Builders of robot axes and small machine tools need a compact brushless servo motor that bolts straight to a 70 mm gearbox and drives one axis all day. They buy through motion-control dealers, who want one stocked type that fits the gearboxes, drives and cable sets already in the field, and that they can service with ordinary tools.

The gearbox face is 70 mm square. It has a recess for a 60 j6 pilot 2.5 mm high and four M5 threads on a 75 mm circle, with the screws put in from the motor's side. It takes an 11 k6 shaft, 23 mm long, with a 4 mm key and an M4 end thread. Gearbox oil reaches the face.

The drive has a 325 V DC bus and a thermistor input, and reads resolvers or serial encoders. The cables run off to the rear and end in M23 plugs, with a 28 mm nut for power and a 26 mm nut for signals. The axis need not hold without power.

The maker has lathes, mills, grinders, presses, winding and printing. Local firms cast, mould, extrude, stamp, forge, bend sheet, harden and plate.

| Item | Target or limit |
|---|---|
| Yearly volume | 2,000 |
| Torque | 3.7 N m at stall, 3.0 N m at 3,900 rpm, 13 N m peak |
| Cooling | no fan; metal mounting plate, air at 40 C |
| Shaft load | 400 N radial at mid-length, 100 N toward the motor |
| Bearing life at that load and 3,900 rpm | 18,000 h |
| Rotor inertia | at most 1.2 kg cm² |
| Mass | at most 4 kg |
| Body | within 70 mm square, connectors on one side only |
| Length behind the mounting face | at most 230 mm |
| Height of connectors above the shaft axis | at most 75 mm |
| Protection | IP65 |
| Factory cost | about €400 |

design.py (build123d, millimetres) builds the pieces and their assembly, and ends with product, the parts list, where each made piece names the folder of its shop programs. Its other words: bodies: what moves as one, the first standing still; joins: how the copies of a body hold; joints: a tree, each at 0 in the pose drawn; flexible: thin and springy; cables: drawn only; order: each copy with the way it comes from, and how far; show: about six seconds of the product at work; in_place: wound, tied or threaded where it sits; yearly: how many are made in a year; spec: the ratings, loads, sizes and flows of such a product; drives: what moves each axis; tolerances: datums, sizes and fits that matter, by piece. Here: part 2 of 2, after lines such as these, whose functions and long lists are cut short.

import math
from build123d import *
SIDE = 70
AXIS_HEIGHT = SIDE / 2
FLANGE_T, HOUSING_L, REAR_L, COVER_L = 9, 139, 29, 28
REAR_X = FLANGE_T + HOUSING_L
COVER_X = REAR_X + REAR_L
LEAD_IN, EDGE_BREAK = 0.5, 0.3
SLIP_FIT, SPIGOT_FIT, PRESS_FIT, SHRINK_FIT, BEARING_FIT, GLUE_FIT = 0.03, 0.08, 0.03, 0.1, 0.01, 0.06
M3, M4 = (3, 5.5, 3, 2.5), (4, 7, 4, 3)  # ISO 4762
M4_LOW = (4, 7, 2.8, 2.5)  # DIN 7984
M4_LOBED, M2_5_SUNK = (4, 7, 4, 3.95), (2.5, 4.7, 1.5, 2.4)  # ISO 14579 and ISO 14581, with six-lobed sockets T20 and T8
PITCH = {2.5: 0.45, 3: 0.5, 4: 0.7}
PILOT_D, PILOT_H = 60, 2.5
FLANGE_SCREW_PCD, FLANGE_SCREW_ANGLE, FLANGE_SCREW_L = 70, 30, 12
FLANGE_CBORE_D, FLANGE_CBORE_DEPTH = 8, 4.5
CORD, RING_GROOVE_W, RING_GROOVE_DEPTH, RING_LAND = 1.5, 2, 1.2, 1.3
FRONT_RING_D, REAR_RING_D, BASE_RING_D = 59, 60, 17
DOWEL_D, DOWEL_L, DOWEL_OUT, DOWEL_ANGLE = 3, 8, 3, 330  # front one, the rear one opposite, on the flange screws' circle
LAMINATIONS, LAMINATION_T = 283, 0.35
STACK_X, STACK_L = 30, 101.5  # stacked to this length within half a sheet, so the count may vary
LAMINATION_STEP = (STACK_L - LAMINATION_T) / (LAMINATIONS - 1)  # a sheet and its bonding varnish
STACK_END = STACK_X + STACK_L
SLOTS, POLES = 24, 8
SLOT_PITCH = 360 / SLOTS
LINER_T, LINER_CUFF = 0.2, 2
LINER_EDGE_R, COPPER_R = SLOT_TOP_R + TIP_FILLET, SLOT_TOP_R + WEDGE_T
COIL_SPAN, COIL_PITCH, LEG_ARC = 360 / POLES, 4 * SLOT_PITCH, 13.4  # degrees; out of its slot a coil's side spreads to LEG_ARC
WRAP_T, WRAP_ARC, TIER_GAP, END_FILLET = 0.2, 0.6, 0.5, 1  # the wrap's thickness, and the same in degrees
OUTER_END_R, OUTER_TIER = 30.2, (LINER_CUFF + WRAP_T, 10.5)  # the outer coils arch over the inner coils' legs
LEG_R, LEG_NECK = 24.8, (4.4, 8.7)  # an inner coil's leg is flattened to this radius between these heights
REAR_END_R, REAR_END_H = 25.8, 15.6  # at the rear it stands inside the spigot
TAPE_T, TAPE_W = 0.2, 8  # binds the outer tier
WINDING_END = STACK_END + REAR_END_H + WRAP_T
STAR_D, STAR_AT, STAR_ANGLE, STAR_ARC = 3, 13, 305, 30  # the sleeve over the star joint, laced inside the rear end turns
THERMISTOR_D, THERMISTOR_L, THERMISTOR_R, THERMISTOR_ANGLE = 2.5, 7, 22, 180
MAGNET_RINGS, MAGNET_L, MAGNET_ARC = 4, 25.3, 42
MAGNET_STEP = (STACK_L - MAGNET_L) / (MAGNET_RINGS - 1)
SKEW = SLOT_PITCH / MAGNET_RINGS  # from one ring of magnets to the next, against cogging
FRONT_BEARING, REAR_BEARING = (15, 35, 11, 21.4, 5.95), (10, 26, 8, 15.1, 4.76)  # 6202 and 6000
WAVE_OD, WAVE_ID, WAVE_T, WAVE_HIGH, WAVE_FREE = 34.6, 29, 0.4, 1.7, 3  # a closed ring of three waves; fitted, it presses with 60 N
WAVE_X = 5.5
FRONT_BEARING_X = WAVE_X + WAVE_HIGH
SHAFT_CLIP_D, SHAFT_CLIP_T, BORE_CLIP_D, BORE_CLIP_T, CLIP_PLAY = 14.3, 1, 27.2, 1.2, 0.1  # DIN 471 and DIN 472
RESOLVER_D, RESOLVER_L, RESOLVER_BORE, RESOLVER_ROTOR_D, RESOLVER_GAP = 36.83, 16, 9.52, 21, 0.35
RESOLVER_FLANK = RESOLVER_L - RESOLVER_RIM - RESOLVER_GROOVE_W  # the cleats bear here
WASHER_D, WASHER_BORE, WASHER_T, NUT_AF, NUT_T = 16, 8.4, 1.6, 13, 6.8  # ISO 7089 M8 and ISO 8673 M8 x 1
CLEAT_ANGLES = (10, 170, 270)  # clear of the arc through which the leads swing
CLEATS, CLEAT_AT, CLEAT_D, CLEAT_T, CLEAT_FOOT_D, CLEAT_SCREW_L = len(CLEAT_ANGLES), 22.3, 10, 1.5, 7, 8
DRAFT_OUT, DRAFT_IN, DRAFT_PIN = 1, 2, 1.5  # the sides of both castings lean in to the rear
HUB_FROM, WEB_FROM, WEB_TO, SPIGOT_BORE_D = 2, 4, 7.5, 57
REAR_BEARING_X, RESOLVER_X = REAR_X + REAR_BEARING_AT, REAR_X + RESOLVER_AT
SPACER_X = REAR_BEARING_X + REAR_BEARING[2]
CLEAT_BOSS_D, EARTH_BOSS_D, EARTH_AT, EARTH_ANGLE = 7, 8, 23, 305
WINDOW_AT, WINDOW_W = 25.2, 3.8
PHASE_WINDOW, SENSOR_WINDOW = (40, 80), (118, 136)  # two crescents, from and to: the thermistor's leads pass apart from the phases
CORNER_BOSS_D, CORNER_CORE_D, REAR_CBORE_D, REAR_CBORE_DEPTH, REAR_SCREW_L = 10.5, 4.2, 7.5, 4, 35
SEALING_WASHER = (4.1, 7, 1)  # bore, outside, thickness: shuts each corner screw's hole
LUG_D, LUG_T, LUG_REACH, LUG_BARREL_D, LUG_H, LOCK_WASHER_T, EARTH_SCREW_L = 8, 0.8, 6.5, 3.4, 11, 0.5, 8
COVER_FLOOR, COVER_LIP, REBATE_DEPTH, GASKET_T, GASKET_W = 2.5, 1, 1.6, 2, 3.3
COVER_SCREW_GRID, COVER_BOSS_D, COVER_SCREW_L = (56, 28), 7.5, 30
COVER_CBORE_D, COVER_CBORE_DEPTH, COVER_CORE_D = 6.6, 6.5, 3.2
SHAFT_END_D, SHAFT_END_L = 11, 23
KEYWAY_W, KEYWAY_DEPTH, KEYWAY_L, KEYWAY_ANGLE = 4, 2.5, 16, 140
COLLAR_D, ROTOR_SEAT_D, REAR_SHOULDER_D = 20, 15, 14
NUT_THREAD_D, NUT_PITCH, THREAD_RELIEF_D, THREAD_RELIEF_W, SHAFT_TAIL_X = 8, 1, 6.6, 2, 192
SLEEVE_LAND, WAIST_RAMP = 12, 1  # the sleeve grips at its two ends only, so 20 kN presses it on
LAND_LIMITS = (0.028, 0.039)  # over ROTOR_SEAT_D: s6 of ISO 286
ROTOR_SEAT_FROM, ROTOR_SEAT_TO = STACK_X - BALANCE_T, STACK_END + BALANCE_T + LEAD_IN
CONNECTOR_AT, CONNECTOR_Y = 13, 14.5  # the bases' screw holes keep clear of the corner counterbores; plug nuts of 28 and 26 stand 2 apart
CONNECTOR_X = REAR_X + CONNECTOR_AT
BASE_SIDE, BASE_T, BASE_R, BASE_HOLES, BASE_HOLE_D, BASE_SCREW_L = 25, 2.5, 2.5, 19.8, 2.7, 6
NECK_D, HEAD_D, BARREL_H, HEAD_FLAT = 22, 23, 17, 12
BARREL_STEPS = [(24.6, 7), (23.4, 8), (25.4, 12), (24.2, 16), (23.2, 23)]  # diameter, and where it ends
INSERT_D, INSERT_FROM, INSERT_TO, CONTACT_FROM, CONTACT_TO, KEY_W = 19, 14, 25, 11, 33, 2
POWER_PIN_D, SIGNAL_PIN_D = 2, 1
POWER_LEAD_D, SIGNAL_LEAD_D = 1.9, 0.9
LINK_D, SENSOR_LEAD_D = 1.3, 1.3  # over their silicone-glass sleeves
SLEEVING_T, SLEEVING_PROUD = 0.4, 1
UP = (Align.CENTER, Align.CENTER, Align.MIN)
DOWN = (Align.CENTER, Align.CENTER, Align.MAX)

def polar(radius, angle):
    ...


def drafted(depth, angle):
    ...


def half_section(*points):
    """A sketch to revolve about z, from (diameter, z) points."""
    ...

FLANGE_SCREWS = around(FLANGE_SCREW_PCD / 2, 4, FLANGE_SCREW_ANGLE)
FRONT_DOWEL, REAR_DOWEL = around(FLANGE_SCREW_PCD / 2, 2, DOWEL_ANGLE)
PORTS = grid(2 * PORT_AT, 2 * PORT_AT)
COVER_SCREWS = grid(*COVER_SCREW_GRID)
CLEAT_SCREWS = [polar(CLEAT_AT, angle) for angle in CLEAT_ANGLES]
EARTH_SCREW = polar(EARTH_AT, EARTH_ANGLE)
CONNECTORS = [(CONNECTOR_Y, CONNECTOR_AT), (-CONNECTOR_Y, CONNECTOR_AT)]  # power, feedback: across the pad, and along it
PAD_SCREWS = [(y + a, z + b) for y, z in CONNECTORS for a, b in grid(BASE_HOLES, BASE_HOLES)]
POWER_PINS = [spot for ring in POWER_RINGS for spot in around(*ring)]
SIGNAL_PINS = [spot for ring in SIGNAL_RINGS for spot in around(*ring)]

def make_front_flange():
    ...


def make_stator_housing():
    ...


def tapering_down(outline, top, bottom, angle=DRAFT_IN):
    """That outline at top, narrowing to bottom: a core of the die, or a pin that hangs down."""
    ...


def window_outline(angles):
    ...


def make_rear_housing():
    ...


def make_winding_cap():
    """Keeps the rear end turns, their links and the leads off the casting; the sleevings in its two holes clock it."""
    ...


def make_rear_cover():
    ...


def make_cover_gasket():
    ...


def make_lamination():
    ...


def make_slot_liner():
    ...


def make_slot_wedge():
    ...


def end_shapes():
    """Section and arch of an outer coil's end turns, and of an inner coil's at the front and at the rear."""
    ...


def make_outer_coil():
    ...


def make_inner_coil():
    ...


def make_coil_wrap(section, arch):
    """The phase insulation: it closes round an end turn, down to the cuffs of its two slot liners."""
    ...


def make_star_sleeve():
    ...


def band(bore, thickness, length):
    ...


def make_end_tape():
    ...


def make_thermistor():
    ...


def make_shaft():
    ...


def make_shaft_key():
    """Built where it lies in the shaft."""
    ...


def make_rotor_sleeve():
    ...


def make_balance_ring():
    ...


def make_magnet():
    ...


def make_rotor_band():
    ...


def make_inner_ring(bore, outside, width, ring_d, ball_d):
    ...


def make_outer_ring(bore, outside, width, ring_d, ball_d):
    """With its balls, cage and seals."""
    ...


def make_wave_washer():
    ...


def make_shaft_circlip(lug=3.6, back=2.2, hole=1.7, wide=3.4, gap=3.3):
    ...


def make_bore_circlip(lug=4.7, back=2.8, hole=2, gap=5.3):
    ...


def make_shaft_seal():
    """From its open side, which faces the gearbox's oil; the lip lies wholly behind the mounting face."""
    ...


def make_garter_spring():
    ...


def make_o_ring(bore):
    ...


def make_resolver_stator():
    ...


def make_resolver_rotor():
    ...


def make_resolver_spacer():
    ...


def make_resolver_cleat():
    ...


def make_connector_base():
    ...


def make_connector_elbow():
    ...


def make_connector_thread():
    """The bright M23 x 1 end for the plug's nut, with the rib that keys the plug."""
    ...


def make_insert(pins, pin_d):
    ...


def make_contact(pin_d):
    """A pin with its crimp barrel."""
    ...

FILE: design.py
def make_sleeving(angles):
    """Lines a window in the rear housing, so the stator's leads can't chafe."""
    outside = offset(window_outline(angles), drafted(SLEEVING_PROUD, DRAFT_IN))
    inside, ends = offset(outside, -SLEEVING_T), (WEB_TO + SLEEVING_PROUD, WEB_FROM - SLEEVING_PROUD)
    with BuildPart() as sleeving:
        add(tapering_down(outside, *ends))
        add(tapering_down(inside, *ends), mode=Mode.SUBTRACT)
    return sleeving.part


def make_earth_lug():
    """A crimp ring terminal with its barrel bent up."""
    with BuildPart() as lug:
        with BuildSketch():
            Circle(LUG_D / 2)
            SlotCenterPoint((0, LUG_REACH / 2), (0, LUG_REACH), LUG_BARREL_D + 0.6)
            Circle(M4[0] / 2 + 0.15, mode=Mode.SUBTRACT)
        extrude(amount=LUG_T)
        with Locations((0, LUG_REACH)):
            Cylinder(LUG_BARREL_D / 2, LUG_H, align=UP)
    return lug.part


# ---------------------------------------------------------------- fasteners
def make_cap_screw(size, length):
    d, head_d, head_h, key = size
    with BuildPart() as screw:
        Cylinder(head_d / 2, head_h, align=UP)
        Cylinder(d / 2, length, align=DOWN)
        ends = screw.edges().filter_by(GeomType.CIRCLE).sort_by(Axis.Z)
        chamfer([ends[0], ends[-1]], d / 10)
        with BuildSketch(Plane.XY.offset(head_h)):
            RegularPolygon(key / 2, 6, major_radius=False)
        extrude(amount=-0.55 * head_h, mode=Mode.SUBTRACT)
    return screw.part


def lobed_socket(across):
    """The outline of a six-lobed socket, ISO 10664."""
    with BuildSketch() as socket:
        Circle(across / 2)
        with PolarLocations(0.56 * across, 6):
            Circle(0.2 * across, mode=Mode.SUBTRACT)
    return socket.sketch


def make_flange_screw():
    d, head_d, head_h, key = M4_LOBED
    with BuildPart() as screw:
        Cylinder(head_d / 2, head_h, align=UP)
        Cylinder(d / 2, FLANGE_SCREW_L, align=DOWN)
        ends = screw.edges().filter_by(GeomType.CIRCLE).sort_by(Axis.Z)
        chamfer([ends[0], ends[-1]], d / 10)
        extrude(Pos(0, 0, head_h) * lobed_socket(key), -head_h / 2, mode=Mode.SUBTRACT)
    return screw.part


def make_connector_screw():
    """Countersunk, with the top of its head on z = 0."""
    d, head_d, head_h, key = M2_5_SUNK
    with BuildPart() as screw:
        revolve(half_section((0, 0), (head_d, 0), (d, (d - head_d) / 2), (d, d / 10 - BASE_SCREW_L), (0.8 * d, -BASE_SCREW_L), (0, -BASE_SCREW_L)), Axis.Z)
        extrude(lobed_socket(key), -head_h / 2, mode=Mode.SUBTRACT)
    return screw.part


def make_nut():
    with BuildPart() as nut:
        with BuildSketch():
            RegularPolygon(NUT_AF / 2, 6, major_radius=False)
            Circle(NUT_THREAD_D / 2, mode=Mode.SUBTRACT)
        extrude(amount=NUT_T)
    return nut.part


def make_washer():
    return band(WASHER_BORE, (WASHER_D - WASHER_BORE) / 2, WASHER_T)


def make_sealing_washer():
    bore, outside, thickness = SEALING_WASHER
    return band(bore, (outside - bore) / 2, thickness)


def make_toothed_washer():
    with BuildPart() as washer:
        with BuildSketch():
            Circle(LUG_D / 2)
            Circle(M4[0] / 2 + 0.15, mode=Mode.SUBTRACT)
            with PolarLocations(LUG_D / 2, 8):
                Rectangle(1.8, 1, mode=Mode.SUBTRACT)
        extrude(amount=LOCK_WASHER_T)
    return washer.part


def make_dowel():
    with BuildPart() as dowel:
        Cylinder(DOWEL_D / 2, DOWEL_L, align=UP)
        chamfer(dowel.edges().filter_by(GeomType.CIRCLE), EDGE_BREAK)
    return dowel.part


# ---------------------------------------------------------------- places
def at(x, spot=(0, 0), turn=0):
    """A piece's z along the motor's axis, at x; spot is across and up from the axis."""
    return Location(Plane((x, spot[0], AXIS_HEIGHT + spot[1]), x_dir=(0, 1, 0), z_dir=(1, 0, 0))) * Rot(0, 0, turn)


def on_pad(y, along=CONNECTOR_AT, height=0):
    return Pos(REAR_X + along, y, SIDE + height)


def in_barrel(y, x, pin=(0, 0)):
    return at(CONNECTOR_X + x, (y + pin[0], SIDE / 2 + BARREL_H + pin[1]))


FORWARD = Rot(180, 0, 0)
SLOT_ANGLES = [SLOT_PITCH * (k + 0.5) for k in range(SLOTS)]
INNER_COILS = [COIL_PITCH * k for k in range(SLOTS // 4)]
OUTER_COILS = [angle + COIL_PITCH / 2 for angle in INNER_COILS]
NORTH_MAGNETS = [(STACK_X + ring * MAGNET_STEP, KEYWAY_ANGLE + ring * SKEW + pair * 720 / POLES) for ring in range(MAGNET_RINGS) for pair in range(POLES // 2)]
SOUTH_MAGNETS = [(x, angle + 360 / POLES) for x, angle in NORTH_MAGNETS]
TAPE_FROM_STACK = (sum(OUTER_TIER) - TAPE_W) / 2
RING_FROM_FACE = RING_LAND + RING_GROOVE_W / 2
CLEAT_TOP = RESOLVER_X + RESOLVER_FLANK + CLEAT_T
CONNECTOR_YS = [y for y, _ in CONNECTORS]

if __name__ == "__main__":
    lamination, liner, wedge, tape = make_lamination(), make_slot_liner(), make_slot_wedge(), make_end_tape()
    outer_coil, inner_coil, magnet, balance_ring = make_outer_coil(), make_inner_coil(), make_magnet(), make_balance_ring()
    base, elbow, thread, base_ring = make_connector_base(), make_connector_elbow(), make_connector_thread(), make_o_ring(BASE_RING_D)
    power_contact, signal_contact, cleat, dowel = make_contact(POWER_PIN_D), make_contact(SIGNAL_PIN_D), make_resolver_cleat(), make_dowel()
    outer_wrap, front_wrap, rear_wrap = [make_coil_wrap(*shape) for shape in end_shapes()]
    sealing_washer, flange_screw, rear_screw = make_sealing_washer(), make_flange_screw(), make_cap_screw(M4_LOW, REAR_SCREW_L)
    cover_screw, cleat_screw, base_screw = make_cap_screw(M3, COVER_SCREW_L), make_cap_screw(M3, CLEAT_SCREW_L), make_connector_screw()
    assembly = Compound(children=[
        at(FLANGE_T) * make_stator_housing(),  # Stator housing-1
        at(0) * make_front_flange(),  # Front flange-1
        at(REAR_X) * make_rear_housing(),  # Rear housing-1
        at(COVER_X) * make_rear_cover(),  # Rear cover-1
        at(COVER_X + (REBATE_DEPTH - GASKET_T) / 2) * make_cover_gasket(),  # Cover gasket-1
        *[at(STACK_X + k * LAMINATION_STEP) * lamination for k in range(LAMINATIONS)],  # Lamination
        *[at(STACK_X - LINER_CUFF, turn=angle) * liner for angle in SLOT_ANGLES],  # Slot liner
        *[at(STACK_X - LINER_CUFF, turn=angle) * wedge for angle in SLOT_ANGLES],  # Slot wedge
        *[at(STACK_X, turn=angle) * outer_coil for angle in OUTER_COILS],  # Outer coil
        *[at(STACK_X, turn=angle) * inner_coil for angle in INNER_COILS],  # Inner coil
        *[place * outer_wrap for angle in OUTER_COILS for place in (at(STACK_X, turn=angle) * FORWARD, at(STACK_END, turn=angle))],  # Outer coil wrap
        *[at(STACK_X, turn=angle) * FORWARD * front_wrap for angle in INNER_COILS],  # Front coil wrap
        *[at(STACK_END, turn=angle) * rear_wrap for angle in INNER_COILS],  # Rear coil wrap
        at(STACK_END + STAR_AT, turn=STAR_ANGLE) * make_star_sleeve(),  # Star sleeve-1
        *[at(x) * tape for x in (STACK_X - TAPE_FROM_STACK - TAPE_W, STACK_END + TAPE_FROM_STACK)],  # End tape
        at(WINDING_END, polar(THERMISTOR_R, THERMISTOR_ANGLE), THERMISTOR_ANGLE) * make_thermistor(),  # Thermistor-1
        at(0, turn=KEYWAY_ANGLE) * make_shaft(),  # Shaft-1
        at(0, turn=KEYWAY_ANGLE) * make_shaft_key(),  # Shaft key-1
        at(STACK_X) * make_rotor_sleeve(),  # Rotor sleeve-1
        *[at(x) * balance_ring for x in (ROTOR_SEAT_FROM, STACK_END)],  # Balance ring
        *[at(x, turn=angle) * magnet for x, angle in NORTH_MAGNETS],  # North magnet
        *[at(x, turn=angle) * magnet for x, angle in SOUTH_MAGNETS],  # South magnet
        at(STACK_X) * make_rotor_band(),  # Rotor band-1
        at(FRONT_BEARING_X) * make_inner_ring(*FRONT_BEARING),  # Front bearing inner ring-1
        at(FRONT_BEARING_X) * make_outer_ring(*FRONT_BEARING),  # Front bearing outer ring-1
        at(REAR_BEARING_X) * make_inner_ring(*REAR_BEARING),  # Rear bearing inner ring-1
        at(REAR_BEARING_X) * make_outer_ring(*REAR_BEARING),  # Rear bearing outer ring-1
        at(FRONT_BEARING_X - SHAFT_CLIP_T) * make_shaft_circlip(),  # Shaft circlip-1
        at(REAR_BEARING_X - BORE_CLIP_T) * make_bore_circlip(),  # Bore circlip-1
        at(WAVE_X) * make_wave_washer(),  # Wave washer-1
        at(-PILOT_H) * make_shaft_seal(),  # Shaft seal-1
        at(-PILOT_H) * make_garter_spring(),  # Seal garter spring-1
        at(FLANGE_T + RING_FROM_FACE) * make_o_ring(FRONT_RING_D),  # Front O-ring-1
        at(REAR_X - RING_FROM_FACE) * make_o_ring(REAR_RING_D),  # Rear O-ring-1
        at(FLANGE_T - DOWEL_OUT, FRONT_DOWEL) * dowel,  # Dowel-1
        at(REAR_X + DOWEL_OUT - DOWEL_L, REAR_DOWEL) * dowel,  # Dowel-2
        *[at(FLANGE_CBORE_DEPTH, spot) * FORWARD * flange_screw for spot in FLANGE_SCREWS],  # Flange screw
        *[at(COVER_X - REAR_CBORE_DEPTH, spot) * sealing_washer for spot in PORTS],  # Sealing washer
        *[at(COVER_X - REAR_CBORE_DEPTH + SEALING_WASHER[2], spot) * rear_screw for spot in PORTS],  # Rear housing screw
        *[at(COVER_X + COVER_L - COVER_CBORE_DEPTH, spot) * cover_screw for spot in COVER_SCREWS],  # Cover screw
        at(SPACER_X) * make_resolver_spacer(),  # Resolver spacer-1
        at(RESOLVER_X) * make_resolver_rotor(),  # Resolver rotor-1
        at(RESOLVER_X) * make_resolver_stator(),  # Resolver stator-1
        at(RESOLVER_X + RESOLVER_L) * make_washer(),  # Resolver washer-1
        at(RESOLVER_X + RESOLVER_L + WASHER_T) * make_nut(),  # Resolver nut-1
        *[at(CLEAT_TOP, spot) * FORWARD * cleat for spot in CLEAT_SCREWS],  # Resolver cleat
        *[at(CLEAT_TOP, spot) * cleat_screw for spot in CLEAT_SCREWS],  # Cleat screw
        at(REAR_X) * make_winding_cap(),  # Winding cap-1
        at(REAR_X) * make_sleeving(PHASE_WINDOW),  # Lead sleeving-1
        at(REAR_X) * make_sleeving(SENSOR_WINDOW),  # Sensor sleeving-1
        at(COVER_X, EARTH_SCREW, EARTH_ANGLE) * make_earth_lug(),  # Earth lug-1
        at(COVER_X + LUG_T, EARTH_SCREW) * make_toothed_washer(),  # Earth washer-1
        at(COVER_X + LUG_T + LOCK_WASHER_T, EARTH_SCREW) * make_cap_screw(M4, EARTH_SCREW_L),  # Earth screw-1
        *[on_pad(y, height=RING_GROOVE_DEPTH / 2) * base_ring for y in CONNECTOR_YS],  # Connector O-ring
        *[on_pad(y) * base for y in CONNECTOR_YS],  # Connector base
        *[on_pad(y, along, BASE_T) * base_screw for y, along in PAD_SCREWS],  # Connector screw
        on_pad(CONNECTOR_Y) * elbow,  # Power elbow-1
        in_barrel(CONNECTOR_Y, BARREL_STEPS[-1][1]) * thread,  # Power thread-1
        in_barrel(CONNECTOR_Y, INSERT_FROM) * make_insert(POWER_PINS, POWER_PIN_D),  # Power insert-1
        *[in_barrel(CONNECTOR_Y, CONTACT_FROM, pin) * power_contact for pin in POWER_PINS],  # Power contact
        on_pad(-CONNECTOR_Y) * elbow,  # Feedback elbow-1
        in_barrel(-CONNECTOR_Y, BARREL_STEPS[-1][1]) * thread,  # Feedback thread-1
        in_barrel(-CONNECTOR_Y, INSERT_FROM) * make_insert(SIGNAL_PINS, SIGNAL_PIN_D),  # Feedback insert-1
        *[in_barrel(-CONNECTOR_Y, CONTACT_FROM, pin) * signal_contact for pin in SIGNAL_PINS],  # Feedback contact
    ])


# ---------------------------------------------------------------- wiring
def point(x, spot):
    return Vector(x, spot[0], AXIS_HEIGHT + spot[1])


def cable(d, colour, through):
    return {"d": d, "finish": colour, "through": [["stator", [round(v, 2) for v in spot], [round(v, 3) for v in way]] for spot, way in through]}


def lead(d, colour, *corners):
    """A wire along these corners, each bent round a little over three diameters."""
    ways = [(b - a).normalized() for a, b in zip(corners, corners[1:])]
    through = [(corners[0], ways[0])]
    for corner, before, after in zip(corners[1:], ways, ways[1:]):
        back = drafted(3.3 * d, before.get_angle(after) / 2)
        through += [(corner - before * back, before), (corner + after * back, after)]
    return cable(d, colour, [*through, (corners[-1], ways[-1])])


def to_contact(y, pin, lane):
    """The corners from a lane under a connector, up its neck and along its barrel to a contact's crimp."""
    rise, contact = CONNECTOR_X - 0.6 * pin[1], (y + pin[0], SIDE / 2 + BARREL_H + pin[1])
    return point(rise, (y + lane, LEAD_LEVEL)), point(rise, contact), point(CONNECTOR_X + CONTACT_FROM, contact)


def spare_loop(passing, y):
    """The corners of a hairpin in the cover: the length by which a contact is drawn out of its barrel to be crimped."""
    low = (y, LEAD_LEVEL - LOOP_H)
    return point(LOOP_FROM, passing), point((LOOP_FROM + LOOP_TO) / 2, low), point(LOOP_TO, low), point(LOOP_TO, (y, LEAD_LEVEL))


def to_window(x, radius, start, window):
    """The corners along the rear end turns to a window, which the wire meets along its length."""
    return point(x, polar(radius + 0.7, window + math.copysign(RUN_UP, start - window))), point(x, polar(radius, window))


def phase_lead(colour, coil, window, pin):
    """From the first coil of a phase through the window to the power connector."""
    passing, lying, lane = polar(WINDOW_AT, window), WINDING_END + POWER_LEAD_D / 2, 0.85 * pin[0]
    if coil == window:
        start = [point(WINDING_END - WRAP_T, passing)]
    else:
        start = [point(lying - WRAP_T, polar(THERMISTOR_R + 1, coil)), *to_window(lying, WINDOW_AT, coil, window)]
    return lead(POWER_LEAD_D, colour, *start, *spare_loop(passing, CONNECTOR_Y + lane), *to_contact(CONNECTOR_Y, pin, lane))


def laced(radius, low, high, start, end):
    """A sleeved wire, laced round the rear end turns at that radius and climbing from low to high; its ends are (radius, angle, height)."""
    step = math.copysign(LINK_STEP, end[1] - start[1])
    angles = [start[1] + step * k for k in range(1, round((end[1] - start[1]) / step))]
    run = [(radius, angle, low + (high - low) * k / max(1, len(angles) - 1)) for k, angle in enumerate(angles)]
    return lead(LINK_D, "#b5482a rubber", *[point(STACK_END + height, polar(r, angle)) for r, angle, height in (start, *run, end)])


def phase_links(first):
    """The wires between the four coils of a phase: two outside the inner tier and one inside it, so that none cross."""
    low, high = OUTER_TIER[1] + LINK_D, REAR_END_H - 2 * END_FILLET
    outside = [laced(LINK_OUT_R, low, high, (LINK_OUT_R, inner + 90 - COIL_END, OUTER_TIER[1]), (REAR_END_R, inner + COIL_END, high))
               for inner in (first, first + 180)]
    return [*outside, laced(LINK_IN_R, LEG_NECK[1], STAR_AT, (COPPER_R, first + 90 + COIL_END, LEG_NECK[1]), (COPPER_R, first + 180 - COIL_END, STAR_AT))]


def star_lead(first, mouth, shift):
    """From the last coil of a phase into one mouth of the star sleeve."""
    return laced(LINK_IN_R, OUTER_TIER[1], STAR_AT + shift, (COPPER_R, first + 270 + COIL_END, OUTER_TIER[1] - END_FILLET),
                 (COPPER_R - WRAP_T - STAR_D / 2, mouth, STAR_AT + shift))


def resolver_lead(k, colour):
    """Up from the resolver, and round a hairpin that lets it be turned."""
    pitch, x = SIGNAL_LEAD_D + 0.1, RESOLVER_X + RESOLVER_L / 2
    across, turn, lane = (2.5 - k) * pitch, LOOP_TO - (k + 3) * pitch, (k - 1.2) * 1.3
    return lead(SIGNAL_LEAD_D, colour, point(x, (across, RESOLVER_D / 2)), point(x, (across, RESOLVER_LEVEL)), point(turn, (across, RESOLVER_LEVEL)),
                point(turn, (lane - CONNECTOR_Y, LEAD_LEVEL)), *to_contact(-CONNECTOR_Y, RESOLVER_PINS[k], lane))


def thermistor_lead(k):
    x, apart, window = WINDING_END + SENSOR_LEAD_D / 2, (0.5 - k) * SENSOR_LEAD_D, SENSOR_WINDOW[0] + 7
    passing, lane = polar(WINDOW_AT + apart, window), -4 - apart
    bead = at(x, polar(THERMISTOR_R + apart, THERMISTOR_ANGLE), THERMISTOR_ANGLE) * Pos(0, -THERMISTOR_L / 2)
    return lead(SENSOR_LEAD_D, "white plastic", bead.position, *to_window(x, WINDOW_AT + apart, THERMISTOR_ANGLE, window),
                *spare_loop(passing, lane - CONNECTOR_Y), *to_contact(-CONNECTOR_Y, THERMISTOR_PINS[k], lane))


def earth_lead():
    """From the lug, through the cover's room and forward to the power connector."""
    crimp = (at(COVER_X + LUG_H, EARTH_SCREW, EARTH_ANGLE) * Pos(0, LUG_REACH)).position
    under, bend, contact = to_contact(CONNECTOR_Y, POWER_PINS[0], 0.85 * POWER_PINS[0][0])
    return lead(POWER_LEAD_D, "#7fb52b plastic", crimp, Vector(LOOP_TO, crimp.Y, crimp.Z), Vector(LOOP_TO, under.Y, under.Z), under, bend, contact)


LEAD_LEVEL, RESOLVER_LEVEL = 26, 23  # the leads pass over the hub this high above the axis
LOOP_FROM, LOOP_TO, LOOP_H = 181, 200.5, 13.5
RUN_UP, LINK_STEP = 21, 8  # degrees
LINK_OUT_R, LINK_IN_R = REAR_END_R + WRAP_T + LINK_D / 2, COPPER_R - WRAP_T - LINK_D / 2
PHASE_STARTS, COIL_END = INNER_COILS[:3], 20  # each phase has a coil every 90 degrees; its wire ends lie this far from a coil's middle
STAR_MOUTHS = [(STAR_ANGLE, 0), (STAR_ANGLE + STAR_ARC, -0.7), (STAR_ANGLE + STAR_ARC, 0.7)]
PHASE_LEADS = [("brown plastic", 105, 70, POWER_PINS[3]), ("black plastic", 60, 60, POWER_PINS[2]), ("grey plastic", 15, 50, POWER_PINS[1])]
THERMISTOR_PINS, RESOLVER_PINS = [SIGNAL_PINS[k] for k in (2, 3)], [SIGNAL_PINS[k] for k in (1, 4, 0, 5, 8, 6)]
RESOLVER_COLOURS = ["#e08a8a plastic", "#efe6a0 plastic", "red plastic", "black plastic", "yellow plastic", "blue plastic"]


# ---------------------------------------------------------------- product
def copies(name, count):
    return [f"{name}-{k + 1}" for k in range(count)]


def made(folder, material, finish):
    return {"folder": folder, "material": material, "finish": finish}


def bought(name, material, finish, grams):
    return {"bought": name, "material": material, "finish": finish, "grams": grams}


def bought_screw(kind, d, length, finish, grams, head=0):
    return {**bought(f"{kind} M{d}x{length}", "steel 8.8", finish, grams),
            "threads": [{"male": True, "d": d, "pitch": PITCH[d], "from": [0, 0, -head], "to": [0, 0, -length]}]}


def put(names, way=None, travel=None):
    step = {"put": [names] if isinstance(names, str) else names}
    return {**step, "from": way, "travel": travel} if way else step


def radially(angle):
    return [0, *(round(v, 4) for v in polar(1, angle))]


def slots_of(coil):
    return [round((coil + side * COIL_SPAN / 2) / SLOT_PITCH - 0.5) % SLOTS for side in (-1, 1)]


FRONT, REAR, ABOVE = [-1, 0, 0], [1, 0, 0], [0, 0, 1]
STACK, LINERS, WEDGES = copies("Lamination", LAMINATIONS), copies("Slot liner", SLOTS), copies("Slot wedge", SLOTS)
OUTERS, INNERS = copies("Outer coil", len(OUTER_COILS)), copies("Inner coil", len(INNER_COILS))
OUTER_WRAPS = copies("Outer coil wrap", 2 * len(OUTERS))
FRONT_WRAPS, REAR_WRAPS = copies("Front coil wrap", len(INNERS)), copies("Rear coil wrap", len(INNERS))
MAGNETS = copies("North magnet", len(NORTH_MAGNETS)) + copies("South magnet", len(SOUTH_MAGNETS))
POWER_ELBOW = ["Power elbow-1", "Power thread-1", "Power insert-1", *copies("Power contact", len(POWER_PINS))]
FEEDBACK_ELBOW = ["Feedback elbow-1", "Feedback thread-1", "Feedback insert-1", *copies("Feedback contact", len(SIGNAL_PINS))]
WIRE = "enamelled copper wire 0.75 mm, grade 2, 200 C, 35 turns"
WRAP_TAPE = "aramid paper tape 8 x 0.1, class H, wound half lapped"
ARC_MAGNET = "samarium-cobalt arc magnet R13.5 x R16.5 x 25.3, 42 deg, Sm2Co17 grade 30M, Br 1.08 T, HcJ 955 kA/m or more, unmagnetised, for a {} pole"
BEARING_GRADE = "bearing steel, sealed 2RZ, C3, grease for 150 C"
WAVE_WASHER = f"wave spring washer for bearing 6202, 34.6 x 29 x 0.4, free height {WAVE_FREE}, 60 N"
RESOLVER = "frameless brushless resolver, size 15, two poles, 4 V 5 kHz, ratio 0.5"
LIP_SEAL = "rotary shaft seal 12 x 24 x 7, type A, FKM"
POWER_CONNECTOR = "M23 swivel elbow connector, power, 6 pins, 630 V 28 A, IP67"
FEEDBACK_CONNECTOR = "M23 swivel elbow connector, signal, 12 pins, 160 V 7 A, IP67"
BLACK = "#1c1c1e paint"

product = {
    "name": "Brushless servo motor, 70 mm frame, 3.7 N m",
    "yearly": 2000,
    "pieces": {
        "Stator housing": made("stator_housing", "aluminium 6063-T6", BLACK),
        "Front flange": made("front_flange", "aluminium 6061-T6", "aluminium"),
        "Rear housing": made("rear_housing", "aluminium A380", BLACK),
        "Rear cover": made("rear_cover", "aluminium A380", BLACK),
        "Cover gasket": made("cover_gasket", "rubber FKM", "black rubber"),

        "Lamination": made("lamination", "electrical steel M270-35A", "steel"),
        # Liner and wedge are of NMN, a PET film between two aramid papers, class F (155 C); it goes by its film's name
        "Slot liner": {**made("slot_liner", "PET", "#eee6cf plastic"), "flexible": True},
        "Slot wedge": {**made("slot_wedge", "PET", "#eee6cf plastic"), "flexible": True},
        "Winding cap": made("winding_cap", "PPS-GF40", "#6b5636 plastic"),
        "Shaft": made("shaft", "steel C45", "bright steel"),
        "Rotor sleeve": made("rotor_sleeve", "free-cutting steel 11SMnPb30", "steel"),
        "Balance ring": made("balance_ring", "brass C360", "brass"),
        "Resolver spacer": made("resolver_spacer", "free-cutting steel 11SMnPb30", "zinc steel"),
        "Resolver cleat": made("resolver_cleat", "free-cutting steel 11SMnPb30", "zinc steel"),
        "Outer coil": bought(WIRE, "copper", "copper", 38),
        "Inner coil": bought(WIRE, "copper", "copper", 40),
        "Outer coil wrap": bought(WRAP_TAPE, "aramid paper", "#eee6cf plastic", 0.2),
        "Front coil wrap": bought(WRAP_TAPE, "aramid paper", "#eee6cf plastic", 0.3),
        "Rear coil wrap": bought(WRAP_TAPE, "aramid paper", "#eee6cf plastic", 0.3),
        "Star sleeve": bought("crimp splice 1.5 mm2 in a silicone-glass sleeve, class H, 4 kV", "copper in silicone", "#b5482a rubber", 0.3),
        "End tape": bought("woven glass tape 8 x 0.2", "glass fabric", "#e8dfc0 plastic", 0.5),
        "Thermistor": bought("PTC winding thermistor, 155 C, bead and leads double-sleeved, 4 kV", "ceramic in PTFE", "white plastic", 0.3),
        "North magnet": bought(ARC_MAGNET.format("north"), "samarium-cobalt", "nickel", 7),
        "South magnet": bought(ARC_MAGNET.format("south"), "samarium-cobalt", "nickel", 7),
        "Rotor band": bought("aramid cord, wound wet with epoxy resin", "aramid and epoxy resin", "#c9a635 plastic", 4.3),
        # At 400 N, 100 N along the shaft and 3,900 rpm, the front one (8.06 kN, carrying 467 N) lasts 22,000 h and the rear one 26,000 h.
        # Balls and cage go with the outer ring
        "Front bearing inner ring": {"bought": "BEARING 6202", "material": BEARING_GRADE},
        "Front bearing outer ring": {"bought": "BEARING 6202", "material": BEARING_GRADE},
        "Rear bearing inner ring": {"bought": "BEARING 6000", "material": BEARING_GRADE},
        "Rear bearing outer ring": {"bought": "BEARING 6000", "material": BEARING_GRADE},
        "Shaft circlip": {**bought("shaft circlip DIN 471 15 x 1, groove 14.3 x 1.1", "spring steel", "blackened spring steel", 0.7), "flexible": True},
        "Bore circlip": {**bought("bore circlip DIN 472 26 x 1.2, groove 27.2 x 1.3", "spring steel", "blackened spring steel", 1.6), "flexible": True},
        "Wave washer": {**bought(WAVE_WASHER, "spring steel", "bright steel", 0.88), "flexible": True},
        "Shaft key": bought("parallel key DIN 6885 A 4 x 4 x 16", "steel C45", "bright steel", 1.9),
        "Shaft seal": bought(LIP_SEAL, "rubber FKM", "black rubber", 4),
        "Seal garter spring": bought(LIP_SEAL, "stainless steel 304", "bright steel", 0.3),
        "Front O-ring": {"bought": "ORING 59x1.5", "material": "rubber FKM"},
        "Rear O-ring": {"bought": "ORING 60x1.5", "material": "rubber FKM"},
        "Connector O-ring": {"bought": "ORING 17x1.5", "material": "rubber FKM"},
        "Dowel": {"bought": "ISO2338 3x8"},
        "Sealing washer": bought("bonded seal for M4, 4.1 x 7 x 1, FKM lip", "stainless steel 304", "bright steel", 0.2),
        "Flange screw": bought_screw("hexalobular socket cap screw ISO 14579", 4, FLANGE_SCREW_L, "zinc steel", 2),
        "Rear housing screw": bought_screw("low-head cap screw DIN 7984", 4, REAR_SCREW_L, "zinc steel", 4),
        "Cover screw": {"bought": "ISO4762 M3x30", "finish": "blackened steel"},
        "Cleat screw": {"bought": "ISO4762 M3x8"},
        "Connector screw": bought_screw("hexalobular countersunk screw ISO 14581", 2.5, BASE_SCREW_L, "blackened steel", 0.25, M2_5_SUNK[2]),
        "Lead sleeving": bought("silicone-coated glass sleeving, 12 bore x 0.4, cut to length", "silicone", "#b5482a rubber", 0.1),
        "Sensor sleeving": bought("silicone-coated glass sleeving, 6 bore x 0.4, cut to length", "silicone", "#b5482a rubber", 0.05),
        "Earth screw": {"bought": "ISO4762 M4x8"},
        "Earth washer": bought("toothed lock washer DIN 6798 A 4.3", "spring steel", "zinc steel", 0.1),
        "Earth lug": bought("crimp ring terminal 1.5 mm2, M4, bent 90 deg", "copper, tinned", "tinned", 0.8),
        "Resolver rotor": bought(RESOLVER, "iron and copper", "steel", 28),
        "Resolver stator": bought(RESOLVER, "iron and copper", "stainless steel", 57),
        "Resolver washer": {"bought": "ISO7089 M8"},
        "Resolver nut": {"bought": "ISO4032 M8x1"},  # sold as ISO 8673 in this pitch
        "Connector base": bought("flange base 25 x 25 for M23 swivel elbows", "zinc", BLACK, 10),
        "Power elbow": bought(POWER_CONNECTOR, "zinc", BLACK, 47),
        "Power thread": bought(POWER_CONNECTOR, "brass", "nickel", 14),
        "Power insert": bought(POWER_CONNECTOR, "PA6-GF30 V0", "#e0731d plastic", 4),
        "Power contact": bought(POWER_CONNECTOR, "brass", "gold", 0.6),
        "Feedback elbow": bought(FEEDBACK_CONNECTOR, "zinc", BLACK, 47),
        "Feedback thread": bought(FEEDBACK_CONNECTOR, "brass", "nickel", 14),
        "Feedback insert": bought(FEEDBACK_CONNECTOR, "PA6-GF30 V0", "#2f7d4a plastic", 4),
        "Feedback contact": bought(FEEDBACK_CONNECTOR, "brass", "gold", 0.2),
    },
    "bodies": {
        "stator": ["Stator housing-1"],
        "rotor": ["Shaft-1", "Rotor sleeve-1", *copies("Balance ring", 2), *MAGNETS, "Rotor band-1", "Front bearing inner ring-1",
                  "Rear bearing inner ring-1", "Shaft circlip-1", "Shaft key-1", "Resolver spacer-1", "Resolver rotor-1", "Resolver washer-1", "Resolver nut-1"],
    },
    "joins": [
        *[[a, b, "glue"] for a, b in zip(STACK, STACK[1:])],  # bonding varnish
        # Shrunk on at 200 C, it keeps 0.03 of its grip at full heat; retaining compound for 200 C in the seat holds 1,000 N m besides
        *[[sheet, "Stator housing-1", "press"] for sheet in STACK],
        *[[liner, STACK[0], "glue"] for liner in LINERS],  # impregnating resin, here and on coils, wedges, wraps, tapes, star sleeve and thermistor
        *[[name, other, "glue"] for name, angle in zip(OUTERS + INNERS, OUTER_COILS + INNER_COILS)
          for k in slots_of(angle) for other in (LINERS[k], WEDGES[k])],
        *[[wrap, OUTERS[k // 2], "glue"] for k, wrap in enumerate(OUTER_WRAPS)],
        *[[wrap, name, "glue"] for wraps in (FRONT_WRAPS, REAR_WRAPS) for wrap, name in zip(wraps, INNERS)],
        *[[tape, wrap, "glue"] for k, tape in enumerate(copies("End tape", 2)) for wrap in OUTER_WRAPS[k::2]],
        ["Star sleeve-1", REAR_WRAPS[-1], "glue"],
        ["Thermistor-1", REAR_WRAPS[INNER_COILS.index(THERMISTOR_ANGLE)], "glue"],
        *[[name, "Shaft-1", "press"] for name in ("Rotor sleeve-1", *copies("Balance ring", 2), "Front bearing inner ring-1", "Rear bearing inner ring-1")],
        *[[name, other, "glue"] for name in MAGNETS for other in ("Rotor sleeve-1", "Rotor band-1")],
        *[[name, "Rotor sleeve-1", "glue"] for name in copies("Balance ring", 2)],  # the brass loses its grip when hot
        ["Shaft circlip-1", "Shaft-1", "snap"],
        ["Shaft key-1", "Shaft-1", "press"],  # h9 in P9, drawn at 4
        ["Bore circlip-1", "Rear housing-1", "snap"],
        ["Shaft seal-1", "Front flange-1", "press"],  # its rubber case is 0.2 oversize when free
        *[[name, "Stator housing-1", "press"] for name in copies("Dowel", 2)],  # m6 in H7, drawn at 3; both ends are shut in
        *[[name, "Rear housing-1", "glue"] for name in ("Winding cap-1", "Lead sleeving-1", "Sensor sleeving-1")],  # silicone
        ["Resolver nut-1", "Shaft-1", "glue"],  # thread locker of medium strength, here and on the screws
        *[[name, "Stator housing-1", "glue"] for name in copies("Flange screw", 4) + copies("Rear housing screw", 4)],
        *[[name, "Rear housing-1", "glue"] for name in copies("Cover screw", 4) + copies("Cleat screw", CLEATS) + copies("Connector screw", 8)],
        # An elbow is pushed onto its base, where it swivels stiffly on a clip ring; its insert and contacts latch in
        *[[elbow, base, "press"] for (elbow, *_), base in zip((POWER_ELBOW, FEEDBACK_ELBOW), copies("Connector base", 2))],
        *[[insert, name, "press"] for elbow, thread, insert, *contacts in (POWER_ELBOW, FEEDBACK_ELBOW) for name in (elbow, thread, *contacts)],
    ],
    "tolerances": {  # H7/s6: this fit carries the motor's torque
        "Shaft": {"features": [{"at": [0, (ROTOR_SEAT_D + PRESS_FIT) / 2, z], "size": [round(limit - PRESS_FIT, 3) for limit in LAND_LIMITS]}
                               for z in (STACK_X + SLEEVE_LAND / 2, STACK_END - SLEEVE_LAND / 2)]},
        "Rotor sleeve": {"features": [{"at": [0, 0, STACK_L / 2], "size": "H7"}]},
    },
    "joints": [{"name": "shaft", "type": "hinge", "on": "stator", "moves": "rotor", "at": [0, 0, AXIS_HEIGHT], "axis": [1, 0, 0]}],
    "drives": [{"joint": "shaft", "by": ["Inner coil-1", "North magnet-1"], "rated": 3.0, "peak": 13, "speed": 3900 * 6, "brake": False}],
    # Supplies, all from the servo drive in its cabinet, which also has the overload trip and safe torque off:
    #   U, V, W: 325 V bus, 0.83 N m/A, 4.4 A at stall, 18 A peak; power contacts 4, 3, 2 -> 1 mm2 leads -> four coils in series a phase -> star sleeve
    #     the leads are brown, black and grey; fed in this order, the shaft turns clockwise as seen from the drive end (IEC 60034-8)
    #   earth: power contact 1 -> 1 mm2 lead -> lug under its own screw; contacts 5 and 6 are the brake's, unused
    #   resolver: 4 V 5 kHz, 50 mA out on feedback contacts 2, 5; cosine back on 1, 6 and sine on 9, 7; three twisted pairs
    #   thermistor: 2.5 V, 1 mA from the drive's PTC input; feedback contacts 3, 4; reinforced insulation, and a way apart from the phases
    "cables": [
        *[phase_lead(*phase) for phase in PHASE_LEADS],
        *[link for first in PHASE_STARTS for link in phase_links(first)],
        *[star_lead(first, *mouth) for first, mouth in zip(PHASE_STARTS, STAR_MOUTHS)],
        earth_lead(),
        *[resolver_lead(k, colour) for k, colour in enumerate(RESOLVER_COLOURS)],
        *[thermistor_lead(k) for k in range(2)],
    ],
    "order": [
        {"group": "wound stator", "steps": [
            put(STACK[0]), *[put(sheet, REAR, 2) for sheet in STACK[1:]],
            put(LINERS, REAR, 110),
            put(WEDGES, REAR, 110),  # each rides in with its coil side, in one stroke of the inserter
            {"put": OUTERS, "in_place": "wound"},  # wound on a former and pulled in
            *[{"put": [wrap], "in_place": "wound"} for wrap in OUTER_WRAPS],
            {"put": INNERS, "in_place": "wound"},
            *[{"put": [wrap], "in_place": "wound"} for wrap in FRONT_WRAPS + REAR_WRAPS],
            {"put": copies("End tape", 2), "in_place": "wound"},
            put("Star sleeve-1", REAR, 8), put("Thermistor-1", REAR, 5)]},
        {"group": "rotor", "steps": [
            put("Shaft-1"), put("Balance ring-1", REAR, 170), put("Rotor sleeve-1", REAR, 165), put("Balance ring-2", REAR, 60),
            # The magnets go on unmagnetised, in a comb fixture that sets pitch and skew from the keyway; the banded rotor is magnetised whole
            *[put(name, radially(angle), 10) for name, (_, angle) in zip(MAGNETS, NORTH_MAGNETS + SOUTH_MAGNETS)],
            {"put": ["Rotor band-1"], "in_place": "wound"},
            put(["Front bearing inner ring-1", "Front bearing outer ring-1"], FRONT, 45), put("Shaft circlip-1", FRONT, 35)]},
        {"group": "rear end", "steps": [
            put("Rear housing-1"), put(["Rear bearing inner ring-1", "Rear bearing outer ring-1"], FRONT, 25), put("Bore circlip-1", FRONT, 15),
            put("Winding cap-1", FRONT, 15), put(["Lead sleeving-1", "Sensor sleeving-1"], REAR, 30), put("Rear O-ring-1", FRONT, 10)]},
        {"group": "front end", "steps": [put("Front flange-1"), put("Front O-ring-1", REAR, 10), put("Wave washer-1", REAR, 15)]},
        put("Stator housing-1"), put("@wound stator", REAR, 135),
        put("Dowel-1", FRONT, 10), put("Dowel-2", REAR, 10),
        # The stator's leads, 150 long, are threaded through the rear end before it closes, and before there is a rotor to pull on it
        put("@rear end", REAR, 20), put(copies("Sealing washer", 4), REAR, 10), put(copies("Rear housing screw", 4), REAR, 45),
        put("@rotor", FRONT, 200),  # on a guide; its tail thread draws it home, against a sleeve on the rear bearing's inner ring
        put("@front end", FRONT, 45), put(copies("Flange screw", 4), FRONT, 20),
        put(["Shaft seal-1", "Seal garter spring-1"], FRONT, 30),
        put("Shaft key-1", radially(KEYWAY_ANGLE), 10),  # after the seal, whose lip can't pass it
        put("Resolver spacer-1", REAR, 30), put(["Resolver rotor-1", "Resolver stator-1"], REAR, 30),
        put("Resolver washer-1", REAR, 10), put("Resolver nut-1", REAR, 10),
        *[{"put": [name], "path": [[3 * v for v in radially(angle)], [15, 0, 0]]} for name, angle in zip(copies("Resolver cleat", CLEATS), CLEAT_ANGLES)],
        put(copies("Cleat screw", CLEATS), REAR, 20),  # tightened once direct current has locked the rotor and the resolver is turned to its null
        put("Earth lug-1", REAR, 15), put("Earth washer-1", REAR, 15), put("Earth screw-1", REAR, 25),
        # The bases are screwed down bare; the leads are drawn out through the elbows, crimped and latched, and their spare length goes back into the cover
        put(copies("Connector O-ring", 2), ABOVE, 5), put(copies("Connector base", 2), ABOVE, 10), put(copies("Connector screw", 8), ABOVE, 15),
        put(POWER_ELBOW, ABOVE, 35), put(FEEDBACK_ELBOW, ABOVE, 35),
        put("Cover gasket-1", REAR, 15), put("Rear cover-1", REAR, 20), put(copies("Cover screw", 4), REAR, 40),
    ],
    "show": [{"move": {"shaft": 90}, "seconds": 0.7}, {"move": {"shaft": 180}, "seconds": 0.7}, {"move": {"shaft": -180}, "seconds": 1.4},
             {"move": {"shaft": 1080}, "seconds": 2.4, "steady": True}, {"move": {"shaft": 1440}, "seconds": 1}],
    "spec": {
        "size": [228, 70, 100], "grams": 3500, "volts": 325, "watts": 1200, "ip": 65,  # volts of the drive's bus, watts at the shaft
        "mates": [["Front flange-1", "PCD 75"]],
        "loads": [{"joint": "shaft", "newton_metres": 13},
                  {"on": "Shaft-1", "newtons": 400, "way": [0, 0, -1], "at": [-SHAFT_END_L / 2, 0, AXIS_HEIGHT]},
                  {"on": "Shaft-1", "newtons": 100, "way": [1, 0, 0], "at": [-SHAFT_END_L, 0, AXIS_HEIGHT]}],
    },
}
